Firms that inspect power lines, pipelines and solar parks lose half the working day to battery changes, because a battery drone with a good camera lands again after half an hour. They need a hydrogen fuel cell camera quadcopter of the 1,000 mm class that stays up for a whole inspection leg. One or two people bring it in an estate car, take it down and put it together by hand, and fly it by direct radio or over the mobile network.

It works outdoors in rain and lands on hard ground. If the fuel cell fails, it must still come down under control. In a fire the hydrogen store must empty itself before it can burst. Depots fill to 35 MPa, and their exchange cylinders have an M18 x 1.5 neck. About 100 aircraft are built a year. Processes and suppliers are open.

| Need | Target or limit |
|---|---|
| Distance between opposite rotor axes | 1,000 mm |
| Payload, camera and its mount included | 1 kg |
| Take-off mass with full payload | at most 10 kg |
| Hover on one filling | 2 h |
| Fuel cell output, continuous | 820 W at about 29 V |
| Hover after loss of the fuel cell | at least 1 min |
| Camera pan | at least 130 degrees each way |
| Camera tilt | level to straight down |
| Camera speed | 120 degrees a second |
| Touchdown on hard ground | 1 m/s, without damage |
| Protection | IP45 |
| Body taken down for transport | within 750 x 600 x 650 mm |
| Hydrogen supply | 35 MPa, neck M18 x 1.5 |

---

**What two hours of hover ask**

I start with power, since it sizes everything else. Opposite rotors 1,000 apart put neighbours 707 apart. Propellers of 21 inch (533 mm) leave 174 between discs. I expect 8.2 kg with the camera gimbal, so each rotor lifts 20 N. The ideal power is 20.1^1.5 / sqrt(2 x 1.225 x 0.223) = 122 W a rotor, or 490 W in all. With about 60 % from bus to air, hover takes 820 W. Propellers of 18 inch would need 21/18 of that, about 960 W, so they lose.

At 0.635 V a cell, 45 cells give 28.6 V. With 60 cm2 each at 0.48 A/cm2 they carry 28.8 A, which is 820 W. They use 48 to 49 g of hydrogen an hour. A cylinder of 3.5 litres holds about 84 g at 35 MPa. That is about 1.75 hours with the camera, short of the target, and I come back to it below.

A liquid-cooled stack would need a pump, a radiator and an air compressor. I take open cathodes instead: two 80 mm fans draw air down through the cells, for breathing and cooling alike. About 800 W of heat in 115 m3/h warms the air by some 21 K.

**Where the cylinder lies**

The cylinder is 130 across. Under the belly it would take the stack's place, and a leak would rise into the electronics. On top, leaked gas goes straight up, and the belly is free for the stack's cage and its downward exhaust. Slots high in the upper shell let out what gathers inside. The camera hangs ahead of the cage, under the nose boom.

The pressure is lowered at the neck, so no long pipe carries 35 MPa. Two piston stages give 1.1 to 1.8 MPa and then 0.4 MPa. A 6 mm hose runs through the nose boom to the stack, where a relief valve opens at 0.65 MPa and a diaphragm regulator gives 0.05 MPa.

A burst disc alone doesn't answer the fire. Gas filled at 15 C reaches the disc's 52 MPa only at 288 K x 52/35 = 428 K, or 155 C, and the wrap keeps heat from the gas. I buy a plug with a thermal trigger of 110 C beside the disc. Either opens alone, on the cylinder's side of the shut-off valve, and vents upward.

**A core that carries, and shells that cover**

At 42 N of full thrust an arm brings 42 x 0.404 = 17 N m to its root. A load-bearing shell would have to be a laminate, with moulds for 100 sets a year. I put the arms and legs on a metal core: two laser-cut plates of 6061, 1.5 thick and 28 apart, joined by milled webs and arm roots. The shells can then be PA12, sintered without tools and painted. They weigh more than a laminate would.

**Arms that come off by hand**

A folding hinge keeps its leads joined, but it bends them at every fold, and any play in the pivot tilts the rotor. I choose a plug and socket of 7075, drawn together by an M26 x 1.5 collar, with the connector inside. The carbon arm tube is 20 by 18. At the plug's mouth a front arm bends with 42 N x 272 mm / 270 mm3 = 42 MPa. Front tubes are 244.5 long and rear ones 168.5, and neighbouring rotors turn opposite ways, so each arm has a code pin at its own angle and enters only its own socket.

Each propeller is driven directly. Hover takes 0.5 N m of the motor's 0.7 rated, and full thrust about 1.04 of its 1.2 peak. The shaft runs in bearings 696 and 686. The blades swing on bosses of a milled hub bar, so they fold.

**Touchdown at 1 m/s**

I estimate 21 N/mm at each skid. With lift equal to weight, the force is 1 x sqrt(21,000 x 8.2 / 2), about 290 N a skid; full payload adds 3 %. The legs splay by 29 degrees, so the lever to the socket's mouth is 152 and the moment 44 N m. A plain 14 by 12 carbon tube would see 357 MPa there, which leaves little for a harder landing. A second tube bonded inside lowers this to 187 MPa, against about 570 for woven carbon. It is 200 long; where it ends, the plain tube sees 173 MPa, so the two places are nearly even. The lower leg stays thin and acts as the spring. Both leg sockets screw into one 7075 bridge under the core.

The same landing slows the aircraft at 580 / 8.2 = 71 m/s2. With gravity, a 1 kg payload pulls on the nose with about 80 N, and I size the boom for 82. It is one blank of 5052, 2.5 thick. Its neck is 23.5 wide and bends with 82 x 39.25 / 24.5 = 131 MPa, under a yield of at least 160.

**Pointing the camera**

Gears would put backlash into the picture, so three equal direct-drive motors turn yaw, roll and pitch. Camera and roll link weigh about 0.38 kg; 10 mm out of balance asks 0.04 N m of the 0.1 rated. Hollow shafts pass the harness, and pins stop yaw at 166 degrees and the other axes at 93, so it can't be wound up. Four rubber balls isolate the gimbal, and two headed pins catch it if they let go.

**Power, leads and making**

Stack and battery each reach the bus through their own switches and diodes, so the battery catches the bus when the stack drops out. The pack is 25.9 V and 1.7 Ah, or 44 Wh. All arm leads run inside the tubes. The front antennas serve the radio, the rear ones the 4G modem. Where leads leave the fuselage, the side box or a motor pod, silicone fills the gaps round them. A stiff silicone paste also closes the openings behind the three gimbal motors, where a wire could reach the encoder boards; the harness doesn't turn there, and the paste is kept out of the hollow shafts. The battery's leads are greased first, so that they still slide when its plug is lifted.

At 100 aircraft a year most metal is milled, turned or laser-cut. The stack is the exception: 4,500 bipolar plates and 9,000 port bridges a year justify stamping dies. They are of 316 foil, 0.075 thick, flashed with gold to keep contact losses near 5 mV a face.

The core is built on the bench and lowered into the lower shell, and the upper shell is bonded on. Then come the cage ends, boom, cage with stack, hood, legs, arms and gimbal. The core's leads are plugged through the open deck before the cradle closes it. Cylinder, battery and propellers go in last. In service the cylinder slides 13 on two feet, and a latch and a screw each hold it alone. The battery slides out to the rear.

**Check against the brief**

The model that follows doesn't yet have the changes that I name below for flight time and touchdown, and it can't be released until both are in.

- Rotor distance: met, 1,000 mm.
- Payload: boom and rotors carry 1 kg, but a long hover with it is to be tested. It takes about 890 W, over the continuous rating though within the stack's 1,000 W, so it has to wait for the stronger stack that I name under the two hours.
- Mass: met as drawn, at an estimated 8.7 kg with full payload; whether the larger cylinder and stack named below fit into the 1.3 kg left is still to be worked out. With the gimbal alone it is 8.2 kg, against the 7.14 kg that I had budgeted; nylon shells and metal fittings are the cause.
- Two hours: missed. I get about 1.75 h with the gimbal, just under 2 h without it and 1.6 h at full payload. It needs a larger cylinder, a stack rated for a continuous hover with 1 kg, and laminate shells to win back part of the weight, though their moulds add cost. The sizes are to be worked out together, within the 10 kg.
- Output: 820 W at 28.6 V by calculation; to be tested.
- Hover on battery: met; half a charge gives 22 Wh / 890 W = 1.5 min.
- Camera: met, with 150 degrees of pan each way, 90 of tilt each way and 120 degrees a second.
- Touchdown: missed, at the camera. The leg tubes and the boom hold, though the ends of the boom's reliefs yield locally in the first hard landing. At the bridge the legs' moment grows to 290 N x 195 mm = 57 N m; the sockets' M12 studs must still be worked out for it, preload included, and made thicker if they would yield. I estimate some 400 N on the roll motor's front bearing, over its static rating of 282 N; the load is still to be tested. After a hard landing the roll axis must be felt for roughness. The roll motor must become larger than the other two, since its stator's bore has no room for a front bearing with a static rating well above that load. The boom needs a thicker sheet that keeps its reliefs elastic. The thickness is to be worked out, and both add weight at the nose.
- IP45: met on solids, since a 1 mm wire, which would pass bare vents and drains and the gaps round the leads, is stopped by gauze with openings of 0.8 and by silicone; against water it is to be tested. Foam shuts in the cells' live edges, and the boards are varnished. With wire of 0.25 the gauze leaves (0.8 / 1.05)^2 = 58 % free, so the vents are 4.5 wide and the drains 4 across, where 2.5 and 3 would do without it. Water clings to gauze, so vents and drains may have to grow further; whether leaked hydrogen and rain still get out is to be tested.
- Transport: met, 671 x 517 x 571 mm with the arms off.
- Hydrogen supply: the valve's own M18 x 1.5 spigot fits the neck, but its 35 MPa rating has yet to be proved, at 52 MPa. An exchange cylinder must have a shoe bonded under it before it fits, and this valve screwed in before it is filled. Whether the depots will do both is an open question to the buyer. Fire relief is to be tested.
- Radio and mobile links: both fitted; their range is to be tested.

design.py (build123d, millimetres) builds the pieces and their assembly, and ends with product, the parts list, where each made piece names the folder of its shop programs. Its other words: bodies: what moves as one, the first standing still; joins: how the copies of a body hold; joints: a tree, each at 0 in the pose drawn; stops: copies that meet at the end of a range; cables: drawn only; order: each copy with the way it comes from, and how far; show: about six seconds of the product at work; yearly: how many are made in a year; spec: the ratings, loads, sizes and flows of such a product; drives: what moves each axis; tools: tool points with their payload; balances: it walks, flies, swims or balances; tolerances: datums, sizes and fits that matter, by piece. Part 1 of 5:

FILE: design.py
"""Hydrogen fuel cell camera quadcopter, 1,000 mm class."""

import functools
import math
from itertools import accumulate

from build123d import *


# ---- Layout: the nose points to -y, the aircraft's left is +x. Turned shapes are lists of (diameter, z).
DIAGONAL = 1000  # between opposite rotors
SWEEP, DIHEDRAL = 40, 3  # of each arm, from the cross axis and from the level
ARM_Z = 390  # where the arms' axes meet the middle plane
ARM_Y = DIAGONAL / 2 * math.cos(math.radians(45)) * (1 - math.tan(math.radians(SWEEP)))
MOTOR_S = 464.5  # along the arm, from the middle plane
SHOULDER_S = {-1: 124, 1: 200}  # where the front and the rear shoulders end
CORNERS = [(-1, -1), (1, -1), (1, 1), (-1, 1)]  # side and end: front right, front left, rear left, rear right
SIDES = (-1, 1)
CLEAR = {2.5: 2.9, 3: 3.4, 4: 4.5}  # clearance holes
INSERT_D, INSERT_DEEP, CLINCH_D, PILOT_D = 4, 5.5, 4.2, 1.7  # for M3 inserts, M3 clinch nuts and 2.2 tapping screws

WALL, FLARE_WALL, FLOOR_T = 1.5, 1.8, 2
FLOOR_Z, CHINE_Z, WAIST_Z = 338, 350, 394
# Outlines in plan: nose, half widths at nose, middle and tail, tail, corner radius
PLAN_FLOOR, PLAN_CHINE = (-178, 48, 55, 52, 138, 32), (-186, 55, 63, 60, 146, 38)
PLAN_WAIST, PLAN_BEVEL, PLAN_DECK = (-193, 58, 68, 65, 168, 40), (-192, 58, 68, 65, 176, 40), (-182, 37, 50, 50, 160, 20)
BEVEL_RISE = 22
BEVEL_LINE = [(-200, 404), (-172, 407), (-146, 417), (-119, 431), (-93, 443), (-50, 452), (0, 458), (66, 465), (120, 470), (185, 468)]  # y, z
DECK_LINE = [(-205, 418), (-170, 422), (-141, 431), (-112, 449), (-82, 462), (-40, 468), (0, 470), (72, 475), (132, 480), (190, 480)]
SEAM_LINE = [(-210, 431), (-113, 431), (-93, 440), (-50, 450), (0, 456), (66, 463), (120, 467), (190, 465)]  # between upper shell and cradle
SHOULDER_D = 29.5
SHOULDER_SEAM = {-1: 108, 1: 124}  # along the arm: beyond a seam square to it, the shoulders are printed apart and bonded on
SHELL_SEAM_Z = WAIST_Z - 0.5  # the lower and the upper shell are bonded at the waist
SHELL_TABS = [((-66.3, -64.8), (-10, 10), (386, 400)), ((64.8, 66.3), (-10, 10), (386, 400)),
              ((-5, 5), (-190.7, -189.2), (383, 398)), ((-5, 5), (164.6, 166.1), (391.5, 398))]  # locate the upper shell
# Sections of the shoulders: x, distance from the cross axis, turn from the side, half length, half height
FLARES = {-1: [(56, 88, 5, 66, 35), (66.5, 100, 7, 42, 27), (74, 115, 19, 24, 19.5), (83, 126, 32, 17, 16)],
          1: [(57, 94, 4, 60, 34), (67, 104, 5, 43, 27), (77, 117, 17, 27, 20.5), (94, 135, 33, 19.5, 17), (123, 160, 40, 16, 15.4)]}
CRADLE_SCREWS, SCREW_SPOT = [(-66, 431), (93, 458)], (9, 0.3)  # y and z; the spot face's diameter and depth
TAB, TAB_GAP = (10, 6), 0.15  # width and thickness of the cradle's tabs
BUTTON_AT, BUTTON_D = (-45, 436), 16
VENT_Y, VENT_Z, VENT_SIZE = 0, 444, (19, 4.5)  # lets leaked hydrogen out
STRAP_SLOTS, STRAP_SIZE, RECESS_DEEP = [(53.5, -73), (60, 72)], (28, 2.5), 3.5  # the slots, the bevel's holes and the left deck hole are blind, against rain
DECK_HOLE, BEVEL_HOLE, DECK_HOLE_D = (22, -134), (62, 96), 4.5
CHINE_NICHES = [(50, 26, 46, 355), (52, -88, 18, 353)]  # round the legs and beside the hoop's lugs: inner x, y, length, top
FLOOR_GROMMET = (22, 16, 26, 2)  # hole, bore, lip and its thickness
DRAINS, DRAIN_D = [(44, -130), (44, 110)], 4  # let out the rain that gets in
GAUZE_T, GAUZE_LAP = 0.5, 1.5  # wire gauze, glued over vents and drains from inside, leaves 58 % of them free
BOSS_Z = 343  # top of the floor's bosses
MAST_Y, MAST_Z, MAST_PITCH = 155, 483, 18
GPS_AT, GPS_D = (0, 203, 514), 60

# ---- Cylinder, 3.5 litres at 35 MPa, neck M18 x 1.5
TANK_D, TANK_Z, TANK_WALL = 130, 506, 4
TANK_FRONT, TANK_REAR, TANK_HEEL = -135, 100, 38  # the straight part, and the depth of the rear dome
NECK_D, NECK_Y, NECK_THREAD, NECK_RECESS, NECK_FLARE = 28, -224, 18, (22, 3), 1.2  # the recess takes an O-ring 18 x 2.5
NECK_BORE = (18.2, 7.5)  # plain ahead of the thread: it takes the O-ring's land, wherever the valve is locked
# The cylinder is a plain one. A shoe is bonded under it with elastic polyurethane, whose bed follows the wrap's 0.6 % of stretch; 10 g sideways load it with 0.15 MPa
TROUGH_GAP, SHOE_W, SHOE_FRONT, SHOE_T, SHOE_BED, SHOE_RIM = 2, 48, -95, 1.8, 0.5, 2
SADDLE_YS, SADDLE_SIZE, SADDLE_Z, SADDLE_SCREW_X = (-75, 62), (38, 32), 430, 14
# The shoe's two feet, good for 700 N each, drop into the saddles' keyholes and slide back under a wedge
FOOT_NECK, FOOT_HEAD, FOOT_L, FOOT_ZS, FOOT_SLIDE, FOOT_PLAY = 10, 18, 12, (432.6, 435.6), 13, 0.4
# Two locks keep them there, and each holds alone: a latch, which snaps in by itself and is lifted with 3 N, and a screw with a nylon patch through the tail lug
TAIL_Y, TAIL_Z, TAIL_LUG = 143.5, 484, (12, 3)
LATCH_XS, LATCH_Y, LATCH_T, LATCH_BARB, LATCH_RAMP, LATCH_TAB, LATCH_PLAY, CATCH_BLOCK = (15, 23), 160, 2, 1.2, 3, 8, 0.2, 6

# ---- Valve and regulator
# Ports M10, M12 and M14 x 1 seal by an O-ring of cord 1.5, in the stud's undercut and a recess of the port; the shoulders meet metal to metal, at 10, 14 and 22 N m
# Seals and the stem's thread are greased with PFPE. The valve is proved at 52 MPa and leak-tested with helium
# The top port is always open to the cylinder. Its relief plug holds a thermal trigger (TPRD) and a burst disc side by side: fire alone opens the one, at any pressure, and overfilling the other
# Both vent straight up through the plug's key socket, ahead of the cylinder and between the rotors
VALVE_Y, VALVE_CUBE = -250, 28
VALVE_PORTS = {"left": ((1, 0, 0), 27, 30, 10), "right": ((-1, 0, 0), 27, 30, 10), "top": ((0, 0, 1), 21, 23, 10),
               "bottom": ((0, 0, -1), 18, 19, 12), "front": ((0, -1, 0), 20, 21, 14)}  # way, boss diameter, reach, thread
PORT_DEEP, PORT_THREAD, SEAL_DEEP, SEAL_CORD = 11, 9, 2, 1.5
PORT_FLARE, FLARE_ANGLE = 0.8, 20  # each recess opens in a cone, whose mouth is 0.2 wider than the ring on its stud
FLARE_DEEP = round(PORT_FLARE / 2 / math.tan(math.radians(FLARE_ANGLE)), 1)
GALLERY_D, CROSS_D, INLET_D, RETURN_Z = 2, 2.5, 4, -4.3
# The body's own spigot enters the neck, M18 x 1.5. It is turned until the regulator hangs plumb, and locked at 40 N m by a nut M20 x 1, whose lip backs the O-ring
SPIGOT_LAND = [(21, VALVE_CUBE / 2), (21, 14.6)]
# The ring goes on over a thimble, and cones of 20 degrees with polished edges lead it over the tip and out of the thread's undercut onto its land (ISO 3601-2)
SPIGOT_CORE, RING_LAND_END, SPIGOT_TIP = 16, 29.6, 47
SPIGOT_CONE = round((NECK_THREAD - SPIGOT_CORE) / 2 / math.tan(math.radians(FLARE_ANGLE)), 1)
SPIGOT_UNDERCUT = [(NECK_THREAD, RING_LAND_END), (SPIGOT_CORE, RING_LAND_END + SPIGOT_CONE), (SPIGOT_CORE, 33.2), (NECK_THREAD, 34.2)]
SPIGOT = [(18.6, 14.6), (18.6, 16.2), (20, 16.2), (20, 21.2), (19, 21.7), (NECK_THREAD, 21.7), *SPIGOT_UNDERCUT, (NECK_THREAD, SPIGOT_TIP - SPIGOT_CONE), (SPIGOT_CORE, SPIGOT_TIP)]
NECK_NUT, NECK_NUT_AF, NECK_NUT_FLANGE = [(27.7, 0), (27.7, 10)], 24, 2
NECK_NUT_BORE = [(18.05, 0), (18.05, 2.3), (20.4, 2.3), (20.4, 4.4), (20, 4.4), (20, 10)]
BONNET = [(13, -8), (14, -7.5), (14, -SEAL_DEEP), (12.6, -SEAL_DEEP), (12.6, 0), (21.9, 0), (21.9, 4), (12, 4), (12, 8.5), (11, 9)]
BONNET_BORE, BONNET_AF = [(8, -8), (8, 1.2), (7.25, 1.2), (7.25, 2), (7, 2.5), (7, 6.2), (4.5, 6.2), (4.5, 9)], 19
STEM_PITCH, STEM_RING_Z, BACKUP_ZS, STEM_FLAT, STEM_VENT_Z = 0.75, 4.25, (5, 6.2), 1.6, -7.3
# The stem's flange stops it open. 35 MPa push it out with 550 N, so it shuts with 0.5 N m
STEM = [(10, -9.7), (10, -8), (6.9, -8), (6.9, -6.6), (8, -6.6), (8, -0.5), (6.9, 0), (6.9, 3), (4.47, 3), (4.47, 18.4), (4, 19)]
STEM_SEAT, PISTON_SEAT, SEAT_ANGLE = (4, 1.3), (2.5, 1), 120  # pockets for the coned seats, deeper than the lift, so that none can fall out
KNOB_Z, KNOB_T, KNOB_SPAN, KNOB_WING, KNOB_HUB, KNOB_BORE, KNOB_SCREW = 11, 11, 43, 4, 17, 8.5, 4
STAGE_L, STAGE_D, STAGE_AF, STAGE_FLATS, STAGE_VENT_Z = 31, 16, 16, 5, -12
STAGE = [(15.6, -STAGE_L), (STAGE_D, 0.2 - STAGE_L), (STAGE_D, -15), (15.4, -15), (15.4, -14), (STAGE_D, -14), (STAGE_D, -STAGE_FLATS), (18.4, -STAGE_FLATS), (18.4, 0), (10.6, 0), (10.6, SEAL_DEEP), (12, SEAL_DEEP), (12, 6.5), (11, 7)]
STAGE_BORE = [(13 + PORT_FLARE, -STAGE_L), (13, FLARE_DEEP - STAGE_L), (13, SEAL_DEEP - STAGE_L), (12, SEAL_DEEP - STAGE_L), (12, -22.5), (11, -22.5), (11, -21), (10, -20.3),
              (10, -7), (5.8, -7), (5, -6.3), (5, 3), (1.2, 3), (1.2, 7)]
# The piston lifts 0.7 to its jet; its rings are squeezed 12 % and drag about 3 N
PISTON_RING_ZS = (-19.3, -3.9)
PISTON = [(9.94, -24), (9.94, -20), (8.24, -20), (8.24, -18.6), (9.94, -18.6), (9.94, -17.5), (4.96, -17.5), (4.96, -4.6), (3.24, -4.6), (3.24, -3.2), (4.96, -3.2), (4.96, -1.5), (4.4, -1.1), (3.5, -1.1), (3.5, 1.9)]
PISTON_BORE, PISTON_CROSS_Z = [(8, -24), (8, -23.5), (2, -23.5), (2, 0), (0, 0)], -0.5
SPRING_D, SPRING_Z, SPRING_FITTED = 9, -17.5, 10.5
SPRINGS = {"first": (1.4, 3, 12.3), "second": (1, 4, 15)}  # wire, active coils, free length: shut, 64 and 22 N on 59 mm2, which give 1.1 to 1.8 MPa and 0.4 MPa

# ---- Core
CORE_T, CORE_Z, ROOT_H = 1.5, 378, 28
CORE_TOP = CORE_Z + 2 * CORE_T + ROOT_H
CORE_HALF = [(26, -112), (40, -110), (60, -84), (60, 84), (40, 110), (26, 134)]
# Windows: x, y, width, length. Fingers reach the power board's plugs through the two wide ones
CORE_WINDOWS = [(0, 0, 32, 28), *[(0, end * 64, 52, 36) for end in SIDES], *[(side * x, y, width, length) for side in SIDES for x, y, width, length in ((44, -30, 17, 56), (43, 29, 18, 20))]]
CORE_WAYS = [(side * 44, 53) for side in SIDES]  # grommets for the rear antennas' leads
ROOT_S, ROOT_L, ROOT_W, ROOT_BOLTS, ROOT_EAR = 48, 24, 25.5, (17, 28.4), 3.5
ROOT_TUBE_D, ROOT_TUBE_S, ROOT_WAY, ROOT_THREAD = 22, 38.5, 19, 7.5
PIN_D, PIN_L = 2, 6  # a spring pin at each end of each arm's tubes sets the rotor's axis and keeps the tube in
POST_X, POST_YS = 20, (-106.5, 128.5)  # hang the cage from the core
BRIDGE_T, BRIDGE_DEEP, BRIDGE_SCREWS = 18, 12, (-29, -10, 10, 29)  # carries the bending of both legs
WEB_X, WEB_T, WEB_SKIN, WEB_FLANGE, WEB_POST = 56, 6, 1.2, 2, 8  # two webs make a box of the plates, from the legs to the arm roots
WEB_SCREW_Y, WEB_BOLT_THREAD = 66, 5
POWER_BOARD, POWER_HOLES, POWER_LIFT, BOARD_T = (84, 96), (60, 86), 6, 1.6
DRIVE_PLUG_X, XT60_PITCH, XT90_PITCH, PLUG_MOUTH_Y, XT90_MOUTH_Y = 19, 7.2, 10.9, 52.4, -55.6
SIDE_PLUGS = {"radio": (-1, -33), "fuel cell": (-1, -15), "modem": (-1, 30), "button": (1, -32), "pilot": (1, -11), "gimbal": (1, -23)}  # side and y
BRAKE_PLUG, BRAKE_PLUG_H, XT30_PITCH = (38, 27.5), 20, 5  # upright, under a window of the upper plate
MODULE_Y, MODULE_SIZE, PILOT_SIZE, PAD_T, MODULE_PAD, MODULE_PAD_Y = 104, (56, 40, 12), (44, 64, 14), 3, (32, 26), 98
SOCKET_PITCH, SOCKET_DEEP = 12, 4
RADIO_SEAT_W, RADIO_SCREW_X = 35, 12  # the radio's 7 W pass through its seat and thermal paste into the core, and it stays 35 K over the air outside
RESISTOR, RESISTOR_Y, RESISTOR_HOLES, RESISTOR_FOOT, RESISTOR_L = (14, 49, 15), 109, (21.4, 39.7), (7, 9, 2.5), 72  # the brake resistor's body, holes, feet, and length over its tags

# ---- Arm joint, measured from the shoulder's end; collar thread M26 x 1.5
ARM_TUBE_D, TUBE_WALL, COLLAR_PITCH = 20, 1, 1.5
SOCKET_D, SOCKET_SEAT, SOCKET_THREAD = 27.5, 24, (26, 40)
HOLLOW_D, HOLLOW_END = 21, 29.5  # lightens the socket behind the root tube's seat
SOCKET = [(26.7, 0), (SOCKET_D, 0.4), (SOCKET_D, 29), (26, 29), (26, 56), (24.2, 57)]
SOCKET_BORE = [(22.85, 0), (22.05, 0.4), (22.05, SOCKET_SEAT), (HOLLOW_D, SOCKET_SEAT), (HOLLOW_D, HOLLOW_END), (12, HOLLOW_END), (12, 37), (18, 37), (18, 39), (22, 39), (22, 56.3), (22.8, 57)]
LUG_W, LUG_FILLET, SLIT_W, SPOT_D = 11, 4.2, 2, 6
SOCKET_LUG, SOCKET_LUG_R, SOCKET_SCREW_R, SOCKET_SLIT = (9, 22), 20.5, 17, 23.5
SOCKET_PIN_U, PLUG_PIN_U, POD_PIN_X = 4.5, 54, -50
# The key and the code pin enter their slots 10.5 before home, the collar's thread 8 and the connector 4.7; each corner has its own code angle
KEY_U, KEY_D, KEY_L, KEY_R, KEY_FLOOR_R, KEY_SLOT, KEY_FLARE, CODE_SLOT = 47.5, 2, 5, 7, 6.4, 2.1, 0.8, 2.5
CODE_ANGLES = (210, 240, 270, 300)
PEG_D, PEG_L, PEG_R = 2, 2, 7.5  # clocks each half of the connector to the key
PLUG = [(21, 39.3), (21.95, 39.8), (21.95, 42.5), (19.6, 42.5), (19.6, 44.5), (21.95, 44.5), (21.95, 57), (24, 57), (24, 59.5), (21.9, 59.5), (21.9, 68.6), (21.3, 69)]
PLUG_SEAT, PLUG_RING_U = 50, 43.5
PLUG_BORE = [(18, 39.3), (18, 41.3), (11, 41.3), (11, PLUG_SEAT), (20.1, PLUG_SEAT), (20.1, 68.6), (20.7, 69)]
COLLAR = [(29.5, 39.1), (30.5, 39.6), (30.5, 59.5), (23.8, 69)]
LOCK_RING_U = 38.5  # an O-ring, squeezed by the collar's mouth, keeps it from shaking loose
COLLAR_BORE = [(26.4, 39.1), (26.4, 49), (26, 49), (26, 56), (26.4, 56), (26.4, 59.5), (22.2, 59.5), (22.2, 69)]
FLUTES, FLUTE_D, FLUTE_R, FLUTE_END = 22, 5, 17.05, 45
RING_U, RING_W, RING_D, ANTENNA_SEAT = 33.5, 9, 30.5, 16.5
ANTENNA = [(1.5, -204), (2.6, -203), (2.8, -168), (7, -132), (7.4, -43), (9.6, -42), (9.6, -12), (8.4, -11), (8.4, -9), (9.4, -8), (9.4, 0), (6, 0), (6, 9)]

# ---- Motor pod, about the rotor's axis
POD_IN, POD_OUT, POD_W, POD_H, POD_CORNER, POD_CROWN = -43, 42, 40, 24, 7, 5
POD_WALL, POD_ROOF, POD_COVER_T = 1.5, 2, 1
POD_END_WALL, POD_SCREW_LAND = 3, 3.2  # the wall that carries the sleeve, and the metal from a cover screw's axis to the hollow
POD_DIMPLE_X, POD_DIMPLE = 35, (5, 1)
POD_DRAIN_X = -34  # at the cover's low end
SLEEVE_D, SLEEVE_END, SLEEVE_SEAT = 23.5, -75, -46
POD_LUG_END, POD_LUG_R, POD_SCREW_R, POD_SLIT_END = -62, 18.7, 15.2, -53
POD_SCREWS = [(x, y) for x in (-31, 33) for y in (-16, 16)]
POD_WAYS = (12.5, 12)  # for the motor shaft's clip and for the arm's lead
LEAD_X, LEAD_D, LEAD_BORE, CONTROLLER, CONTROLLER_X = -23, 8, 6, (50, 24, 9), -0.5

# ---- Rotor motor, from the pod's top
MOTOR_PCD, BASE_FLOOR, BASE_VENT = 32, 4, (23, 8.2, 44)  # vent: radius, width, arc
BASE = [(56.2, 0), (57, 0.4), (57, 10), (24, 10), (24, 12.5), (19.96, 12.5), (19.96, 18), (19, 18.5)]
BASE_BORE = [(15.6, 0), (14.99, 0.3), (14.99, 5), (13.6, 5), (12.99, 5.5), (12.99, 17.5), (11.6, 17.5), (11.6, 18.5)]  # press seats for bearings 696 and 686
BASE_TROUGH = (24, 54.6)
STATOR_D, STATOR_Z, STATOR_H, UPPER_BEARING_Z = 65, 12.5, 7, 12.5
BELL = [(72.4, 11), (73, 11.3), (73, 20.4), (72.2, 20.4), (72.2, 21.4), (73, 21.4), (73, 23.2), (71.4, 24), (27, 24), (27, 26)]
BELL_BORE = [(71, 11), (71, 20), (69.4, 20), (69.4, 21.6), (8, 21.6), (8, 25.7), (8.6, 26)]
BELL_WINDOWS, BELL_SPOKE, BELL_WINDOW_R = 6, 5, (17, 33.5)
SHAFT = [(5.2, -2), (6, -1.6), (6, -0.75), (5, -0.75), (5, 0), (6, 0), (6, 17.5), (7.6, 17.5), (7.6, 20.5), (8.03, 21.3), (8.03, 26), (9.96, 26), (9.96, 28.6), (9.2, 29), (3, 29), (3, 41.5), (2, 42)]
HUB_Z, HUB_T, HUB_W, HUB_D, HUB_PITCH, HUB_PILOT = 26, 4.5, 17, 27, 19, 10
BLADE_BOLT, BLADE_T, CAP_T = 22.5, 4, 1.5
PIVOT_D, THRUST_D, THRUST_T = 6, 14, 0.5  # each blade swings on a boss of the hub bar, between PTFE washers; its 513 N bend the boss with 65 MPa
PIVOT_H, BLADE_FOLD = BLADE_T + 2 * THRUST_T, (-86, 97)  # it folds back to the bell, and forward to the cap
# Blade of 21 x 7 inch: radius, leading edge y and z, trailing edge y and z, thickness
BLADE = [(30, 7.5, 2, -7.5, 2, 3), (38, 9.5, 3, -11.5, 0, 4), (52, 11, 3.7, -21.5, -5.5, 4), (78, 12.5, 4, -34.5, -12.5, 3.7), (108, 13.5, 3.4, -32, -9.4, 3.1),
         (150, 13, 2.5, -25.5, -5, 2.5), (200, 10.5, 2, -18.5, -2.2, 1.9), (240, 7, 1.6, -13, -0.8, 1.5), (256, 4, 1.3, -11.2, -0.4, 1.3), (266.5, -6, 0.4, -10, -0.1, 0.8)]

# ---- Landing gear
LEG_Y, LEG_SPLAY, TRACK, SKID_Z = 26, 29, 491, 13
LEG_D, SKID_D, SKID_L, LEG_TOP_Z, SKID_GRIP = 14, 12, 596, 365, 0.3
LEG_L = (LEG_TOP_Z - SKID_Z) / math.cos(math.radians(LEG_SPLAY))  # from the bridge to the skid's axis
LEG_SOCKET = [(16.2, -88), (17, -87.6), (17, 0), (10.6, 0), (10.6, 1.6), (12, 1.6), (12, 10.5), (11, 11)]
LEG_SEAT, LEG_BOLT, LEG_BOLT_HOLE = -50, -72, 3.1
# A second tube is bonded with epoxy in the top of each leg, where a touchdown bends it most; the bolt's hole is drilled through both
DOUBLER_D, DOUBLER_BORE, DOUBLER_L, DOUBLER_LEAD_IN = 11.9, 8, 200, 0.5
LEG_KEY = 6  # a hexagon key tightens the socket to 25 N m, on strong thread lock
LEG_SOCKET_BORE = [(14.9, -88), (14.1, -87.6), (14.1, LEG_SEAT), (12.5, LEG_SEAT), (12.5, -6), (0, -6)]
TEE_L, TEE_D, TEE_ROUND, TEE_BLEND, TEE_NECK, TEE_SEAT = 46, 17, 8, 4, 34, 9
SKID_CAP = [(17, -22), (18, -15), (24, -12), (26, -8), (26, -4), (24.4, -3), (24.4, -2), (26, -1), (25.4, 4), (22, 9), (15, 12.5), (7, 14)]

# ---- Cage and what hangs on it
CAGE_X, CAGE_FRONT, CAGE_REAR, CAGE_LOW, CAGE_TOP, CAGE_T = 57, -112, 134, 174, 272, 1
CAGE_Y = (CAGE_FRONT + CAGE_REAR) / 2
MESH_PITCH, MESH_AF, MESH_COLUMNS, MESH_ROWS = 11, 8.6, 9, 25
TRUSS_LOW, TRUSS_TOP, TRUSS_BAR, TRUSS_POST, TRUSS_BAYS = 209, 264, 2.2, 9, 6
END_T, END_OUT, END_FLANGE, END_SCREW, END_SCREW_ZS = 1.5, 126.5, 14, 9, (186, 260)  # END_OUT: from the cage's middle
HANGER_X, HANGER_BAR = 42, 8
# The side flanges run on behind the hanger's bars as braces, screwed to ears of its foot, which carry the cage fore and aft; lengths count from the knee
BRACE_Z, BRACE_LEAN, BRACE_RELIEF, BRACE_L, BRACE_SCREW, BRACE_LAP = 271, 13.5, 2.5, 62, 57, 10
HOOD_LOW, HOOD_MOUTH, HOOD_MOUTH_Y, HOOD_WALL = 137, (84, 100), 25, 1.2
HOOD_SLOTS, HOOD_SLOT_W, HOOD_SLOT_PITCH, HOOD_SLOT_Y = 15, 8.5, 10.5, 14.5
HOOD_RIM, HOOD_SCREW_YS, HOOD_SCREW_Z, HOOD_RIB_W, HOOD_RIB_ZS = 183, (-91, 29), 179, 4, (165, 141)
BOX_X, BOX_SEAM, BOX_FRONT, BOX_REAR, BOX_LOW, BOX_TOP = -92, -89.5, -100, 64, 184.5, 263
BATTERY, BATTERY_AT, BATTERY_PAD, RUNNER_H = (29, 104, 50), (10, 224), (80, 40, 3), 1  # it slides out to the rear, past the leg
TRAY_SCREW, BOX_SCREWS = (45, 193), [(y, z) for y in (-15, 55) for z in (193, 255)]
CAGE_GROMMET, SIDE_WAY = (10, 6.5, 13, 1.2), (-42, 195)
BOX_WAY_X, BOX_WAY_YS, BOX_NOTCH, BOX_WAY = -80, (-72, -33), (17, 12), (10, 4.8)  # leads leave the box's top in slide-in grommets
BATTERY_PLUG, BATTERY_PLUG_X, BATTERY_SOCKET = (20, 10, 10), -77, 7  # the plug, and how deep it sits in the battery
CELL_BOARD, CELL_BOARD_AT, CELL_HOLES, CELL_BOARD_LIFT = (44, 68), (-74, 224), (36, 60), 5
CELL_PLUGS = {"power": (0, 23), "link": (-14, 23), "pressure": (14, 23), "supply": (16, -22), "fan 1": (8, -22), "fan 2": (0, -22), "purge": (-8, -22), "thermistor": (-16, -22)}
BOOM_T, BOOM_Z, BOOM_X, BOOM_REAR, BOOM_TAB_X, BOOM_TAB_FRONT = 2.5, 310, 18, -120, 29, -166
BOOM_SCREW_X, BOOM_SCREW_YS, BOOM_TOE = 24.5, (-158, -130), 12  # the cheeks' toes are as high as the brake's die asks
CHEEK_WINDOW, CHEEK_HOLES, CHEEK_HOLE_D = [(-196, 320.5), (-168, 320.5), (-168, 328)], [(-150, 324), (-132, 324)], 4  # y, z
NOSE_W, NOSE_L, NOSE_HOLES = 78, 76, (45, 48)
HOOP_D, HOOP_R, HOOP_X, HOOP_Y, HOOP_Z, HOOP_END = 5, 11, 47, -164, 333, -58
HOOP_SLOT = (6.6, 5.3)  # in the lugs, takes up the scatter of the bends
HOOP_KNEE_Z, HOOP_FOOT_X, HOOP_FOOT_Z, HOOP_LUGS = 312, 17, 293, (-88, -64)

# ---- Fuel cell: 45 open-cathode cells of 60 cm2; 0.48 A/cm2 at 0.635 V give the 820 W of hover, and 0.67 A/cm2 give 1,000 W at 25 V
CELLS, CELL_W, CELL_H, EAR_X, EAR_H, EAR_R = 45, 92, 76, 53, 50, 2  # the ears hold the ports and the tie rods
PLATE_T, RIB_H, RIB_W, RIB_L, RIB_END_R, RIB_PITCH, RIBS = 0.075, 0.3, 1.6, 78, 0.3, 2.5, 27  # hydrogen runs between the ribs
CELL_PITCH, MEMBRANE_T, FIN_T, FIN_PITCH, FINS, FIN_L = 3.6, 0.8, 0.05, 1.2, 72, 74
ACTIVE, PORT_WAY = ((FINS - 1) * FIN_PITCH, 70), 13
# A ribbed bridge carries the seal over the way from each port, and its tunnels pass the cell's hydrogen
PORT_BRIDGE, PORT_BRIDGE_R, PORT_BRIDGE_X = (5.4, 12.8), 0.5, 42.8
TUNNELS, TUNNEL_H, TUNNEL_RIB, TUNNEL_PITCH = 5, RIB_H - PLATE_T, (4.4, 1), 2.1
FILTER_T = 2  # foam round all live edges, which the end gaskets overhang as far; it costs the fans 45 Pa
MEMBRANE_FREE, SEAL_FREE = 0.95, 4.1  # before the tie rods squeeze the frame to 0.8 and the ports' seals to 3.5
FIN_H = CELL_PITCH - PLATE_T - MEMBRANE_T
PORT_X, PORT_SIZE, ROD_PITCH, ROD_L, SLEEVE_OD = 48, (20, 5), 40, 200, 5
COLLECTOR_T, COLLECTOR_TAB = 0.3, (14, 5.3)
GASKET_T, GASKET_FREE = 0.8, 1  # insulates the end plate and seals its port
TERMINAL_D, TERMINAL_L, TERMINAL_SLOT, TERMINAL_DEEP = 5.5, 12.5, 3, 9  # bullet socket 4 mm
BOOT = ([(9.5, 0), (9, 8), (5.6, 12)], [(7.5, 0), (7.5, 3.2), (5.2, 3.2), (5.2, 7), (3.7, 9), (3.7, 12)])  # covers a terminal, and is stretched over the neck of its cover
BOOT_LAP = 3
COVER_NECK, COVER_BASE, COVER_ZS, COVER_WAY = 8, (19, 8.6), (270.5, 276), 9  # covers a collector's tab, and leads its terminal through the roof
END_PLATE, END_POCKET, END_RIB = (2 * (CAGE_X - CAGE_T), CELL_H, 10), (38, 33.5, 8.5), 3  # 3 kN from the tie rods bow it 0.3
END_SIDE_PITCH, END_FOOT_PITCH, END_THREAD = 24, 85, 8
STACK_Y, STACK_Z, STACK_FLOAT = 18, 226, 2  # the rear end plate is screwed in slots, wherever the tie rods' load leaves it
STACK_L = CELLS * CELL_PITCH + PLATE_T + 2 * (COLLECTOR_T + GASKET_T)  # between the end plates
STACK_SCREW_YS = [STACK_Y + end * (STACK_L + END_PLATE[2]) / 2 for end in SIDES]
COLLECTOR_YS = [STACK_Y + end * (STACK_L / 2 - GASKET_T - COLLECTOR_T / 2) for end in SIDES]
HOSE_D, HOSE_X, PURGE_X = 6, 7, -9
INLET_Z, INLET_L, INLET_DEEP, SOLENOID_D, COIL_Z = 5.2, 17, 9, 12.5, 15  # the valves have push-in ports for hose 6, which swivel on their studs
DIAPHRAGM_D, DIAPHRAGM_L, RELIEF_ZS = 15, 13, (-32, 20)
SUPPLY_Y, PURGE_Y = STACK_Y - STACK_L / 2 - END_PLATE[2] - DIAPHRAGM_L, STACK_Y + STACK_L / 2 + END_PLATE[2]  # where the two valves are seated
HOSE_Y = SUPPLY_Y - INLET_Z
FLOOR_WAYS = [(0, y) for y in COLLECTOR_YS]
VENT_WAYS = [(HOSE_X, HOSE_Y), (PURGE_X, PURGE_Y + INLET_Z)]  # relief and purge hoses end in the open, under the hood
SHROUD_Z, SHROUD_T, BAFFLE_T, BAFFLE_GAP, FAN_PITCH, PROBE_Z = 179, 2, 1.2, 0.3, 80.5, 183.2
SHROUD_RIB_X = 15  # two ribs carry the lower foam against the fans' suction; they run along the stack, so all cells breathe alike
FAN_S, FAN_T, FAN_P, FAN_HOLE, FAN_FL, FAN_BORE, FAN_HUB = 80, 25, 71.5, 4.3, 4, 76.4, 35  # axial fan 80 x 25; the two carry off 800 W with 115 m3/h, and the cells stay 25 K over the air

# ---- Gimbal
YAW_Y, YAW_BACK_Z, ROLL_BACK_Y, PITCH_BACK_X, PITCH_Y, CAMERA_Z = -260, 304, -180, -49, -278, 197
DAMPER_PITCH, DAMPER_H, DAMPER_D, DAMPER_NECK = (64, 60), 16, 15, 8
DAMPER_PLATE, DAMPER_T, CLINCH_H = (84, 76), 1.5, 1.5
DAMPER_Z = BOOM_Z - CLINCH_H - DAMPER_T - DAMPER_H  # top of the lower plate
CATCHES, CATCH_L, CATCH_HOLE = [(12, -30), (-12, 30)], 22, 7.5  # two headed pins hang free through the lower plate, and catch it if the balls let go
YAW_CAP = [(48, DAMPER_Z), (48, DAMPER_Z + 3), (35.6, DAMPER_Z + 3), (35.6, YAW_BACK_Z + 1), (34.6, YAW_BACK_Z + 1.5)]
YAW_CAP_BORE, YAW_CAP_PCD = [(33.2, DAMPER_Z), (33.2, YAW_BACK_Z), (14, YAW_BACK_Z), (14, YAW_BACK_Z + 1.5)], 42
# The three motors are alike
PAN_L, PAN_BACK_PCD, PAN_FACE_PCD, PAN_PILOT, PAN_LEAD_R = 22, 25.5, 18, 8, 8.8
# End stops: a tab of the bell's skirt meets pins in the base, at 166 degrees each way in yaw and at 93 in roll and pitch
PAN_SKIRT_Z, STOP_TAB, STOP_D, STOP_L, STOP_R, STOP_FLOOR_R, STOP_Z = 7.5, 6, 1.5, 4, 12, 11.2, 5.4
STOP_ANGLES = [(270,), (197, 343), (197, 343)]
PAN_BASE = [(31.4, 0), (32, 0.3), (32, 4.2), (29.6, 4.2), (29.6, 7), (15, 7), (15, 9), (13.46, 9), (13.46, 16.6), (12.8, 17)]
PAN_BASE_BORE = [(21, 0), (21, 4), (12.99, 4), (12.99, 8), (11.6, 8), (10.99, 8.5), (10.99, 16), (9.8, 16), (9.8, 17)]  # press seats for bearings 695 and 685
PAN_BELL = [(31.6, 4.6), (32, 4.8), (32, 21.6), (31.2, PAN_L)]
PAN_BELL_BORE = [(30, 4.6), (30, 16.5), (28.6, 16.5), (28.6, 18.5), (6.5, 18.5), (6.5, 21.7), (7.1, PAN_L)]
PAN_SHAFT = [(4.4, 1.5), (5, 1.8), (5, 3.25), (4, 3.25), (4, 4), (5, 4), (5, 16), (6.2, 16), (6.2, 17.6), (6.53, 18.3), (6.53, PAN_L), (7.96, PAN_L), (7.96, 23.2), (7.4, 23.5)]
PAN_SHAFT_BORE = [(2.6, 1.5), (2.6, 23.5)]
ENCODER_ZS, ENCODER_BORE, ENCODER_PAD_R, CAMERA_BOARD, CAMERA_BLOCK = (0.2, 1.2), 3.5, 3, (40, 40, 8), (44, 48, 76)
LINK_T, LINK_W, LINK_SMALL, LINK_LARGE, LINK_FILLET, LINK_NECK, LINK_WAY = 5, 14, 28, 32, 3.2, 18.5, PAN_PILOT
YAW_KNEE, ROLL_KNEE = 28, 24  # where the slope begins, from the motor's axis
YAW_WINDOW, ROLL_WINDOW = (56, 7), (24, 7)
CAMERA_X, CAMERA_W, CAMERA_H, CAMERA_BEVEL, CAMERA_WALL = 10, 66, 75, 8, 1.6
CAMERA_FRONT, CAMERA_REAR, FACE_T, LENS_D, LENS_Z = -319, -226, 14, 41, 3
FACE_SCREWS, PANEL_SIZE, PANEL_RIBS, PANEL_RIB_PITCH = (50, 54), (72, 46), 5, 10


# ---- Features that many pieces share

def lathe_section(outer, bore=()):
    """Half the section of a turned shape, in the XZ plane."""
    inner = list(bore)
    if not inner or inner[0][0] == 0:
        inner.insert(0, (0, outer[0][1]))
    if inner[-1][0] == 0:
        inner.append((0, outer[-1][1]))
    with BuildSketch(Plane.XZ) as half:
        Polygon(*[(d / 2, z) for d, z in outer + inner[::-1]], align=None)
    return half.sketch


def rod(at, way, d, length, mode=Mode.ADD):
    with Locations(Plane(at, z_dir=way).location):
        Cylinder(d / 2, length, align=(Align.CENTER, Align.CENTER, Align.MIN), mode=mode)


def hole(at, way, d, depth):
    rod(at, way, d, depth, Mode.SUBTRACT)


def tapped_hole(at, way, d, pitch, depth):
    """A blind thread, with the tap drill three pitches deeper."""
    hole(at, way, d, depth)
    hole(at, way, d - pitch, depth + 3 * pitch)


def block(xs, ys, zs, mode=Mode.ADD):
    with Locations([tuple(sum(span) / 2 for span in (xs, ys, zs))]):
        Box(*(abs(high - low) for low, high in (xs, ys, zs)), mode=mode)


def circle_points(d, count, start=0):
    return [(d / 2 * math.cos(a), d / 2 * math.sin(a)) for a in (math.radians(start + 360 / count * k) for k in range(count))]


def corner_points(width, length):
    return [(side * width / 2, end * length / 2) for side, end in CORNERS]


def both_sides(half):
    return [*half, *[(-x, y) for x, y in reversed(half)]]


def round_inside_corners(sketch, radius):
    """The corners of a sketch that a cutter of this radius can't reach, filled."""
    face = sketch.face()
    around = [Vector(0.2, 0).rotate(Axis.Z, a) for a in range(5, 360, 15)]
    hollow = [v for v in face.outer_wire().vertices() if sum(face.is_inside(Vector(v) + step) for step in around) > 13]
    return face.fillet_2d(radius, hollow)


def bent_strip(points, thickness):
    """The section of a sheet along its middle line, bent to an inside radius of one thickness."""
    middle = [Vector(*p) for p in points]
    normals = [(b - a).normalized().rotate(Axis.Z, 90) for a, b in zip(middle, middle[1:])]
    shifts = [normals[0], *((a + b) / (1 + a.dot(b)) for a, b in zip(normals, normals[1:])), normals[-1]]
    turns = [math.copysign(1, a.cross(b).Z) for a, b in zip(normals, normals[1:])]
    with BuildSketch() as strip:
        Polygon(*[p + s * thickness / 2 for p, s in zip(middle, shifts)], *[p - s * thickness / 2 for p, s in zip(middle[::-1], shifts[::-1])], align=None)
        for p, s, turn in zip(middle[1:], shifts[1:], turns):
            for way, radius in ((1, thickness), (-1, 2 * thickness)):
                fillet(strip.vertices().sort_by_distance(p + s * way * turn * thickness / 2)[0], radius)
    return strip.sketch


def ring_lead_in(mouth, inward, d, flare):
    """A cone that squeezes an O-ring into a recess of diameter d."""
    with Locations(Plane(mouth, z_dir=inward).location):
        Cone((d + flare) / 2, d / 2, round(flare / 2 / math.tan(math.radians(FLARE_ANGLE)), 1), align=(Align.CENTER, Align.CENTER, Align.MIN), mode=Mode.SUBTRACT)


def hexagon_off(af, low, high):
    """Spanner flats on a turned collar."""
    with BuildSketch(Plane.XY.offset(low)) as waste:
        Circle(af)
        RegularPolygon(af / 2, 6, major_radius=False, mode=Mode.SUBTRACT)
    extrude(waste.sketch, amount=high - low, mode=Mode.SUBTRACT)


def turned(outer, bore=()):
    with BuildPart() as piece:
        revolve(lathe_section(outer, bore), Axis.Z)
    return piece.part

def ring(outside, inside, low, high):
    return turned([(outside, low), (outside, high)], [(inside, low), (inside, high)] if inside else ())


def facing(at, way):
    """The place of a screw, nut or fitting whose z axis looks this way."""
    return Plane(at, z_dir=way).location


X, Y, Z = Vector(1, 0, 0), Vector(0, 1, 0), Vector(0, 0, 1)


# ---- Standard parts

def make_screw(head, d, length):
    """head: "cap" (ISO 4762), "button" (ISO 7380) or "pan" (tapping)."""
    across, high = {"cap": (1.5 * d + 1, d), "button": (1.9 * d - 0.05 * (d < 3), 0.55 * d), "pan": (1.9 * d, 0.83 * d)}[head]
    tip = [(0.2 * d, -length), (d, 0.8 * d - length)] if head == "pan" else [(0.76 * d, -length), (d, 0.12 * d - length)]
    crown = [(across, 0.9 * high), (0.9 * across, high)] if head == "cap" else [(across, 0.2 * high), (0.82 * across, 0.65 * high), (0.5 * across, high)]
    with BuildPart() as screw:
        revolve(lathe_section([*tip, (d, 0), (across, 0), *crown]), Axis.Z)
        with BuildSketch(Plane.XY.offset(high)):
            RegularPolygon((0.8 if head == "cap" else 0.64) * d / 2, 6, major_radius=False)
        extrude(amount=-0.55 * high, mode=Mode.SUBTRACT)
    return screw.part


def make_hexagon(af, d, high, collar=0.0):
    """A nut, with its nylon collar if it has one, or a standoff."""
    with BuildPart() as nut:
        with BuildSketch():
            RegularPolygon(af / 2, 6, major_radius=False)
        extrude(amount=high)
        if collar:
            rod((0, 0, high), Z, 0.94 * af, collar)
        hole((0, 0, 0), Z, d, high + collar)
    return nut.part


def make_clinch_nut():
    return turned([(CLINCH_D, -0.9), (CLINCH_D, 0), (6.3, 0), (6.3, CLINCH_H)], [(3, -0.9), (3, CLINCH_H)])


def make_bearing_rings(bore, outside, width):
    race = bore + 0.32 * (outside - bore)
    return ring(race, bore, 0, width), ring(outside, race + 0.1, 0, width)


def make_e_clip(groove, outside):
    with BuildPart() as clip:
        with BuildSketch():
            Circle(outside / 2)
            Circle(groove / 2, mode=Mode.SUBTRACT)
            Polygon((0, 0.4 * groove), (outside, 0.5 * groove), (outside, -0.5 * groove), (0, -0.4 * groove), align=None, mode=Mode.SUBTRACT)
        extrude(amount=0.7)
    return clip.part


def make_o_ring(bore, cord):
    with BuildPart() as seal:
        Torus((bore + cord) / 2, cord / 2)
    return seal.part


def make_spring_pin():
    with BuildPart() as pin:
        rod((0, 0, 0), -Z, PIN_D, PIN_L)
        chamfer(pin.edges().filter_by(GeomType.CIRCLE), 0.2)
        hole((0, 0, 0), -Z, 0.6 * PIN_D, PIN_L)
        block((-0.12, 0.12), (0, -PIN_D), (0, -PIN_L), Mode.SUBTRACT)
    return pin.part


def make_carbon_tube(d, length, side_holes=()):
    """side_holes: each with its place along the tube, the wall that it passes, and its diameter."""
    with BuildPart() as tube:
        rod((0, 0, 0), Z, d, length)
        hole((0, 0, 0), Z, d - 2 * TUBE_WALL, length)
        for z, wall, across in side_holes:
            hole((0, 0, z), wall, across, d)
    return tube.part


def make_module(size, sockets):
    """An electronic unit in its case, with keyed sockets along both sides."""
    width, length, high = size
    with BuildPart() as unit:
        with BuildSketch():
            RectangleRounded(width, length, 3)
        extrude(amount=high)
        for side in SIDES:
            for k in range(sockets):
                y = (k - (sockets - 1) / 2) * SOCKET_PITCH
                block((side * width / 2, side * (width / 2 - SOCKET_DEEP)), (y - 4, y + 4), (high / 2 - 2, high / 2 + 2), Mode.SUBTRACT)
    return unit.part


def make_radio():
    with BuildPart() as radio:
        add(make_module(MODULE_SIZE, 3))
        for x, y in RADIO_SCREWS:
            hole((x, y + MODULE_Y, 0), Z, 3.2, MODULE_SIZE[2])
    return radio.part


def make_brake_resistor():
    (width, length, high), (foot_w, foot_l, foot_t) = RESISTOR, RESISTOR_FOOT
    with BuildPart() as resistor:
        block((-width / 2, width / 2), (RESISTOR_Y - length / 2, RESISTOR_Y + length / 2), (0, high))
        rod((0, RESISTOR_Y - RESISTOR_L / 2, high / 2), Y, 2, RESISTOR_L)
        for x, y in RESISTOR_SCREWS:
            block((0, math.copysign(width / 2 + foot_w, x)), (y - foot_l / 2, y + foot_l / 2), (0, foot_t))
            hole((x, y, 0), Z, 3.2, foot_t)
    return resistor.part


def make_slab(width, length, high):
    with BuildPart() as slab:
        with BuildSketch():
            RectangleRounded(width, length, 3)
        extrude(amount=high)
    return slab.part


def make_board(size, holes, d):
    with BuildPart() as board:
        with BuildSketch():
            Rectangle(*size)
            with GridLocations(*holes, 2, 2):
                Circle(d / 2, mode=Mode.SUBTRACT)
        extrude(amount=BOARD_T)
    return board.part


def make_power_board():
    return make_board(POWER_BOARD, POWER_HOLES, 3.2)


def make_fuel_cell_board():
    return make_board(CELL_BOARD, CELL_HOLES, 2.7)


# ---- Fuselage

def arm_plan(side, end):
    """X runs out under an arm, level."""
    heading = math.degrees(math.atan2(end * math.sin(math.radians(SWEEP)), side * math.cos(math.radians(SWEEP))))
    return Pos(0, end * ARM_Y, ARM_Z) * Rot(0, 0, heading)


def arm_frame(side, end):
    """X runs out along an arm, Z up its rotor's axis."""
    return arm_plan(side, end) * Rot(0, -DIHEDRAL, 0)


def leg_frame(side):
    """Z runs up a leg from the face of the bridge, X outward."""
    x = TRACK / 2 - LEG_L * math.sin(math.radians(LEG_SPLAY))
    return Pos(side * x, LEG_Y, LEG_TOP_Z) * Rot(0, 0, 90 - 90 * side) * Rot(0, -LEG_SPLAY, 0)


def height(line, y):
    """The height of a line of (y, z) points at y."""
    (y0, z0), (y1, z1) = next((pair for pair in zip(line, line[1:]) if y <= pair[1][0]), line[-2:])
    return z0 + (z1 - z0) * (y - y0) / (y1 - y0)


def plan_points(plan, inset):
    nose, front, middle, rear, tail, r = plan
    nose, front, middle, rear, tail, r = nose + inset, front - inset, middle - inset, rear - inset, tail - inset, r - inset
    turns = [math.radians(a) for a in (12, 45, 78)]
    half = [(front - r + r * math.sin(t), nose + r - r * math.cos(t)) for t in turns]
    half += [((front + middle) / 2 + 0.5, -120), (middle - 1, -88), (middle, -45), (middle, 5), (middle, 55), ((middle + rear) / 2, 90)]
    half += [(rear - r + r * math.sin(t), tail - r + r * math.cos(t)) for t in reversed(turns)]
    other = [(-x, y) for x, y in reversed(half)]
    return [*half[-3:], (0, tail), *other, (0, nose), *half[:-3]]


def plan_edges(plan, inset, z):
    """A closed outline of the fuselage, level at z or following a line: tail, side, nose and side."""
    guide = plan_points(PLAN_WAIST, 0)
    steps = [0, *accumulate(math.dist(a, b) for a, b in zip(guide, guide[1:] + guide[:1]))]
    points = [Vector(x, y, z(y) if callable(z) else z) for x, y in plan_points(plan, inset)]
    curve = Edge.make_spline(points, periodic=True, parameters=steps)
    joints, points = (0, 6, 13, 19, len(points)), points + points[:1]
    ways = {k: curve.derivative_at(curve.param_at_point(points[k])) for k in joints}
    return [Edge.make_spline(points[a:b + 1], [ways[a], ways[b]], parameters=steps[a:b + 1], scale=False) for a, b in zip(joints, joints[1:])]


def tank_section(grow=0.0):
    """Half the cylinder's outline: a ball in front, a shallow dome behind."""
    r = TANK_D / 2 + grow
    with BuildSketch(Plane.XY.offset(TANK_Z)) as outline:
        with Locations((0, TANK_FRONT)):
            Circle(r)
        with Locations((0, TANK_REAR)):
            Ellipse(r, TANK_HEEL + grow)
        with Locations((0, (TANK_FRONT + TANK_REAR) / 2)):
            Rectangle(2 * r, TANK_REAR - TANK_FRONT)
        split(bisect_by=Plane.YZ)
    return outline.sketch


TANK_AXIS = Axis((0, 0, TANK_Z), (0, 1, 0))


def flare(end, inset):
    lean, rise = math.cos(math.radians(SWEEP)), math.tan(math.radians(DIHEDRAL))
    sections = []
    for x, y, turn, length, high in FLARES[end]:
        way = X.rotate(Axis.Z, end * turn)
        centre = Vector(x, end * y, ARM_Z + x / lean * rise) - way * inset
        sections.append(Plane(centre, x_dir=Z.cross(way), z_dir=way) * Wire.make_ellipse(length - inset, high - inset))
    tip = Plane(arm_frame(1, end) * Pos(SHOULDER_S[end] - 5 * inset, 0, 0) * Plane.YZ.location)
    return Solid.make_loft([*sections, tip * Wire.make_circle(SHOULDER_D / 2 - inset)])


@functools.cache
def fuselage(inset=0.0):
    """The fuselage's outer body, or with an inset the room inside it."""
    def bevel_z(y):
        return height(BEVEL_LINE, y) - inset / 2

    rings = [plan_edges(PLAN_FLOOR, inset, FLOOR_Z + FLOOR_T * inset / WALL), plan_edges(PLAN_CHINE, inset, CHINE_Z + inset / 2), plan_edges(PLAN_WAIST, inset, WAIST_Z),
             plan_edges(PLAN_BEVEL, inset, bevel_z), plan_edges(PLAN_DECK, inset, lambda y: bevel_z(y) + BEVEL_RISE), plan_edges(PLAN_DECK, inset, TANK_Z - 4)]
    bands = [Face.make_surface_from_curves(a, b) for low, high in zip(rings, rings[1:]) for a, b in zip(low, high)]
    with BuildPart() as body:
        add(Solid(Shell([Face(Wire(rings[0])), *bands, Face(Wire(rings[-1]))])).fix())
        with BuildSketch(Plane.YZ.offset(-TANK_D), Plane.YZ.offset(TANK_D)):
            with BuildLine():
                deck = Spline([(y, z - inset * 1.15) for y, z in DECK_LINE])
                Polyline(deck @ 1, ((deck @ 1).X, TANK_Z), ((deck @ 0).X, TANK_Z), deck @ 0)
            make_face()
        loft(ruled=True, mode=Mode.SUBTRACT)
        revolve(tank_section(TROUGH_GAP + inset), TANK_AXIS, mode=Mode.SUBTRACT)  # trough for the cylinder
        for end in SIDES:
            left = flare(end, inset * FLARE_WALL / WALL)
            add([left, left.mirror(Plane.YZ)])
    return body.part


@functools.cache
def on_skin(side, y, z):
    """The place on the fuselage's side at y and z: z looks out, y up."""
    point, normal = fuselage().find_intersection_points(Axis((side * TANK_D, y, z), (-side, 0, 0)))[0]
    return Plane(point, x_dir=Z.cross(normal), z_dir=normal).location


def cradle_screw_places():
    return [on_skin(side, y, z) for side in SIDES for y, z in CRADLE_SCREWS]


def cradle_tabs(past_seam):
    width, thick = TAB
    with BuildPart() as tabs:
        for place in cradle_screw_places():
            top = height(SEAM_LINE, place.position.Y + width / 2) - place.position.Z + past_seam
            with Locations(place):
                block((-width / 2, width / 2), (-5, top), (-WALL - TAB_GAP, -WALL - TAB_GAP - thick))
                hole((0, 0, 0), -Z, INSERT_D, 2 * thick)
    return tabs.part


def above_seam():
    """All that belongs to the cradle: what lies above the seam, and the trough between the upper shell's walls."""
    with BuildPart() as zone:
        with BuildSketch(Plane.YZ):
            Polygon(*SEAM_LINE, (SEAM_LINE[-1][0], TANK_Z), (SEAM_LINE[0][0], TANK_Z), align=None)
        extrude(amount=TANK_D, both=True)
        block((-58, 58), (SEAM_LINE[1][0], 140), (SEAM_LINE[1][1], TANK_Z))
    return zone.part


def shoulder_zone(side, end, mode):
    with Locations(arm_frame(side, end)):
        rod((SHOULDER_SEAM[end], 0, 0), X, 2 * SHOULDER_D, SHOULDER_S[end], mode)


@functools.cache
def hull_walls():
    """The fuselage's skin without cradle and shoulders."""
    outside, room, zone = fuselage(), fuselage(WALL), above_seam()
    with BuildPart() as walls:
        add(outside)
        add(room, mode=Mode.SUBTRACT)
        add(zone, mode=Mode.SUBTRACT)
        for side, end in CORNERS:
            shoulder_zone(side, end, Mode.SUBTRACT)
    return walls.part


def chine_niches(grow):
    """Grown, the walls behind them."""
    with BuildPart() as niches:
        for side in SIDES:
            for x, y, length, top in CHINE_NICHES:
                block((side * (x - grow), side * TANK_D * 2), (y - length / 2 - grow, y + length / 2 + grow), (FLOOR_Z - 1, top + grow))
    return niches.part


def make_lower_shell():
    walls, niches, backing = hull_walls(), chine_niches(0), chine_niches(WALL) & fuselage(WALL / 2)
    boom_screws = [(side * BOOM_SCREW_X, y, FLOOR_Z) for side in SIDES for y in BOOM_SCREW_YS]
    posts = [(side * POST_X, y, FLOOR_Z) for side in SIDES for y in POST_YS]
    with BuildPart() as fittings:
        with Locations(*posts):
            rod((0, 0, 1), Z, 9, BOSS_Z - FLOOR_Z - 1)
        with Locations(*boom_screws):
            rod((0, 0, 1), Z, 9, INSERT_DEEP + 1)
        for side in SIDES:
            block((side * (BOOM_SCREW_X - 3), side * BOOM_SCREW_X), (BOOM_SCREW_YS[0], POST_YS[0] - 3), (FLOOR_Z + 1, BOSS_Z))  # rib along the boom
            for y in HOOP_LUGS:
                block((side * (HOOP_X - 5), side * (HOOP_X + 5)), (y - 5, y + 5), (HOOP_Z - 4.5, FLOOR_Z + 1))
        block((-45.5, 45.5), (BOOM_SCREW_YS[0] - 1, BOOM_SCREW_YS[0] + 1), (FLOOR_Z + 1, BOSS_Z + 2))  # rib from wall to wall, under the boom's pull
        for tab in SHELL_TABS:
            block(*tab)
    with BuildPart() as openings:
        for side in SIDES:
            with Locations(leg_frame(side)):
                rod((0, 0, 0), -Z, 18, 60)
        with BuildSketch(Plane.XZ.offset(-HOOP_Y)):
            with Locations(*[(side * HOOP_X, HOOP_Z) for side in SIDES]):
                SlotOverall(*HOOP_SLOT)
        extrude(amount=HOOP_Y - HOOP_END - 2)
        with Locations(*posts):
            Cylinder(CLEAR[3] / 2, 16)
        with Locations(*[(x, y, FLOOR_Z) for x, y in FLOOR_WAYS]):
            Cylinder(FLOOR_GROMMET[0] / 2, 16)
        with Locations(*boom_screws):
            Cylinder(INSERT_D / 2, 2 * INSERT_DEEP)
        with Locations(*[(side * x, y, FLOOR_Z) for side in SIDES for x, y in DRAINS]):
            Cylinder(DRAIN_D / 2, 16)
    with BuildPart() as shell:
        add(walls)
        split(bisect_by=Plane.XY.offset(SHELL_SEAM_Z), keep=Keep.BOTTOM)
        add(backing)
        add(niches, mode=Mode.SUBTRACT)
        add(fittings.part)
        add(openings.part, mode=Mode.SUBTRACT)
    return shell.part


def make_upper_shell():
    walls, screws, buttons = hull_walls(), cradle_screw_places(), [on_skin(side, *BUTTON_AT) for side in SIDES]
    with BuildPart() as openings:
        for places, d in ((screws, CLEAR[3]), (buttons, BUTTON_D + 0.3)):
            with Locations(*places):
                Cylinder(d / 2, 16)
        with Locations(*screws):
            rod((0, 0, -SCREW_SPOT[1]), Z, SCREW_SPOT[0], 2)
        with BuildSketch(Plane.YZ):
            with Locations((VENT_Y, VENT_Z)):
                SlotOverall(*VENT_SIZE, rotation=90)
        extrude(amount=TANK_D, both=True)
    with BuildPart() as shell:
        add(walls)
        split(bisect_by=Plane.XY.offset(SHELL_SEAM_Z), keep=Keep.TOP)
        add(openings.part, mode=Mode.SUBTRACT)
    return shell.part


def make_shoulder(side, end):
    with BuildPart() as shoulder:
        add(flare(end, 0))
        add(flare(end, FLARE_WALL), mode=Mode.SUBTRACT)
        shoulder_zone(1, end, Mode.INTERSECT)
        with Locations(arm_frame(1, end)):
            hole((SHOULDER_S[end] - 15, 0, 0), X, ROOT_TUBE_D + 0.3, 20)
        if side < 0:
            mirror(about=Plane.YZ, mode=Mode.REPLACE)
    return shoulder.part


def deck_recesses(grow):
    """The blind slots and holes; grown, the walls behind them."""
    outside = fuselage()
    with BuildPart() as recesses:
        with BuildSketch(Plane.XY.offset(CORE_TOP)):
            with Locations(*[(side * x, y) for side in SIDES for x, y in STRAP_SLOTS]):
                SlotOverall(*[size + 2 * grow for size in STRAP_SIZE], rotation=90)
            with Locations(DECK_HOLE, *both_sides([BEVEL_HOLE])):
                Circle(DECK_HOLE_D / 2 + grow)
        extrude(amount=TANK_Z - CORE_TOP)
        add(Pos(0, 0, -RECESS_DEEP - 1.5 * grow) * outside, mode=Mode.SUBTRACT)
    return recesses.part


LATCH_Z = TAIL_Z + TAIL_LUG[1] - LATCH_T  # the underside of the latch's finger


def make_cradle():
    outside, zone, tabs, hanging_tabs = fuselage(), above_seam(), cradle_tabs(25), cradle_tabs(0.3)
    recesses, backing = deck_recesses(0), deck_recesses(WALL)
    half_w, half_l = SADDLE_SIZE[0] / 2 + 0.3, SADDLE_SIZE[1] / 2 + 0.3
    wells = [((-half_w - FLOOR_T, half_w + FLOOR_T), (y - half_l - FLOOR_T, y + half_l + FLOOR_T)) for y in SADDLE_YS]
    with BuildPart() as room:
        add(fuselage(WALL))
        add(tabs, mode=Mode.SUBTRACT)
        add(backing, mode=Mode.SUBTRACT)
        for well in wells:
            block(*well, (SADDLE_Z - FLOOR_T, TANK_Z), Mode.SUBTRACT)
    with BuildPart() as openings:
        for y in SADDLE_YS:
            block((-half_w, half_w), (y - half_l, y + half_l), (SADDLE_Z, TANK_Z))
            for side in SIDES:
                rod((side * SADDLE_SCREW_X, y, SADDLE_Z), -Z, CLEAR[3], FLOOR_T + 1)
        rod((0, TAIL_Y, TAIL_Z), -Z, INSERT_D, INSERT_DEEP)
        rod((0, MAST_Y, MAST_Z), -Z, 5, 8)
        for side in SIDES:
            rod((side * MAST_PITCH / 2, MAST_Y, MAST_Z), -Z, 2.5, 8)
        rod((-DECK_HOLE[0], DECK_HOLE[1], WAIST_Z), Z, DECK_HOLE_D, TANK_Z - WAIST_Z)
    with BuildPart() as cradle:
        add(outside)
        add(room.part, mode=Mode.SUBTRACT)
        add(zone, mode=Mode.INTERSECT)
        add(recesses, mode=Mode.SUBTRACT)
        add(hanging_tabs)
        for well in wells:
            block(*well, (SADDLE_Z - FLOOR_T, SADDLE_Z + FLOOR_T))
        for x, top in ((MAST_PITCH / 2, MAST_Z), (LATCH_XS[0], LATCH_Z - LATCH_PLAY)):  # the latch's catch, beside the mast
            block((x, LATCH_XS[1] + 1), (LATCH_Y - CATCH_BLOCK, LATCH_Y), (MAST_Z - 5, top))
        block((-MAST_PITCH / 2 - 5, MAST_PITCH / 2 + 5), (MAST_Y - 7, MAST_Y + 7), (MAST_Z - 7, MAST_Z))
        block((-TAIL_LUG[0] / 2, TAIL_LUG[0] / 2), (TAIL_Y - 4.5, MAST_Y - 6.5), (MAST_Z - 7, TAIL_Z))
        add(openings.part, mode=Mode.SUBTRACT)
    return cradle.part


def make_saddle():
    """It is screwed into a well of the cradle, and holds a keyhole for one of the shoe's feet."""
    width, length = SADDLE_SIZE
    head, neck, (sole, top) = FOOT_HEAD / 2 + FOOT_PLAY, FOOT_NECK / 2 + FOOT_PLAY, FOOT_ZS
    front, rear = -FOOT_SLIDE / 2 - FOOT_L / 2 - FOOT_PLAY, FOOT_SLIDE / 2 + FOOT_L / 2 + 2 * FOOT_PLAY
    with BuildPart() as saddle:
        block((-width / 2, width / 2), (-length / 2, length / 2), (SADDLE_Z, TANK_Z))
        hole((0, -length, TANK_Z), Y, TANK_D + 2 * SHOE_T + 0.1, 2 * length)
        for side in SIDES:
            hole((side * SADDLE_SCREW_X, 0, SADDLE_Z), Z, INSERT_D, INSERT_DEEP)
        block((-head, head), (front, 0), (sole - FOOT_PLAY, TANK_Z), Mode.SUBTRACT)
        block((-neck, neck), (0, rear), (sole - FOOT_PLAY, TANK_Z), Mode.SUBTRACT)
        with BuildSketch(Plane.YZ):
            Polygon((0, sole - FOOT_PLAY), (rear, sole - FOOT_PLAY), (rear, top), (FOOT_L / 2, top), (0, top + 0.6), align=None)
        extrude(amount=head, both=True, mode=Mode.SUBTRACT)
    return saddle.part
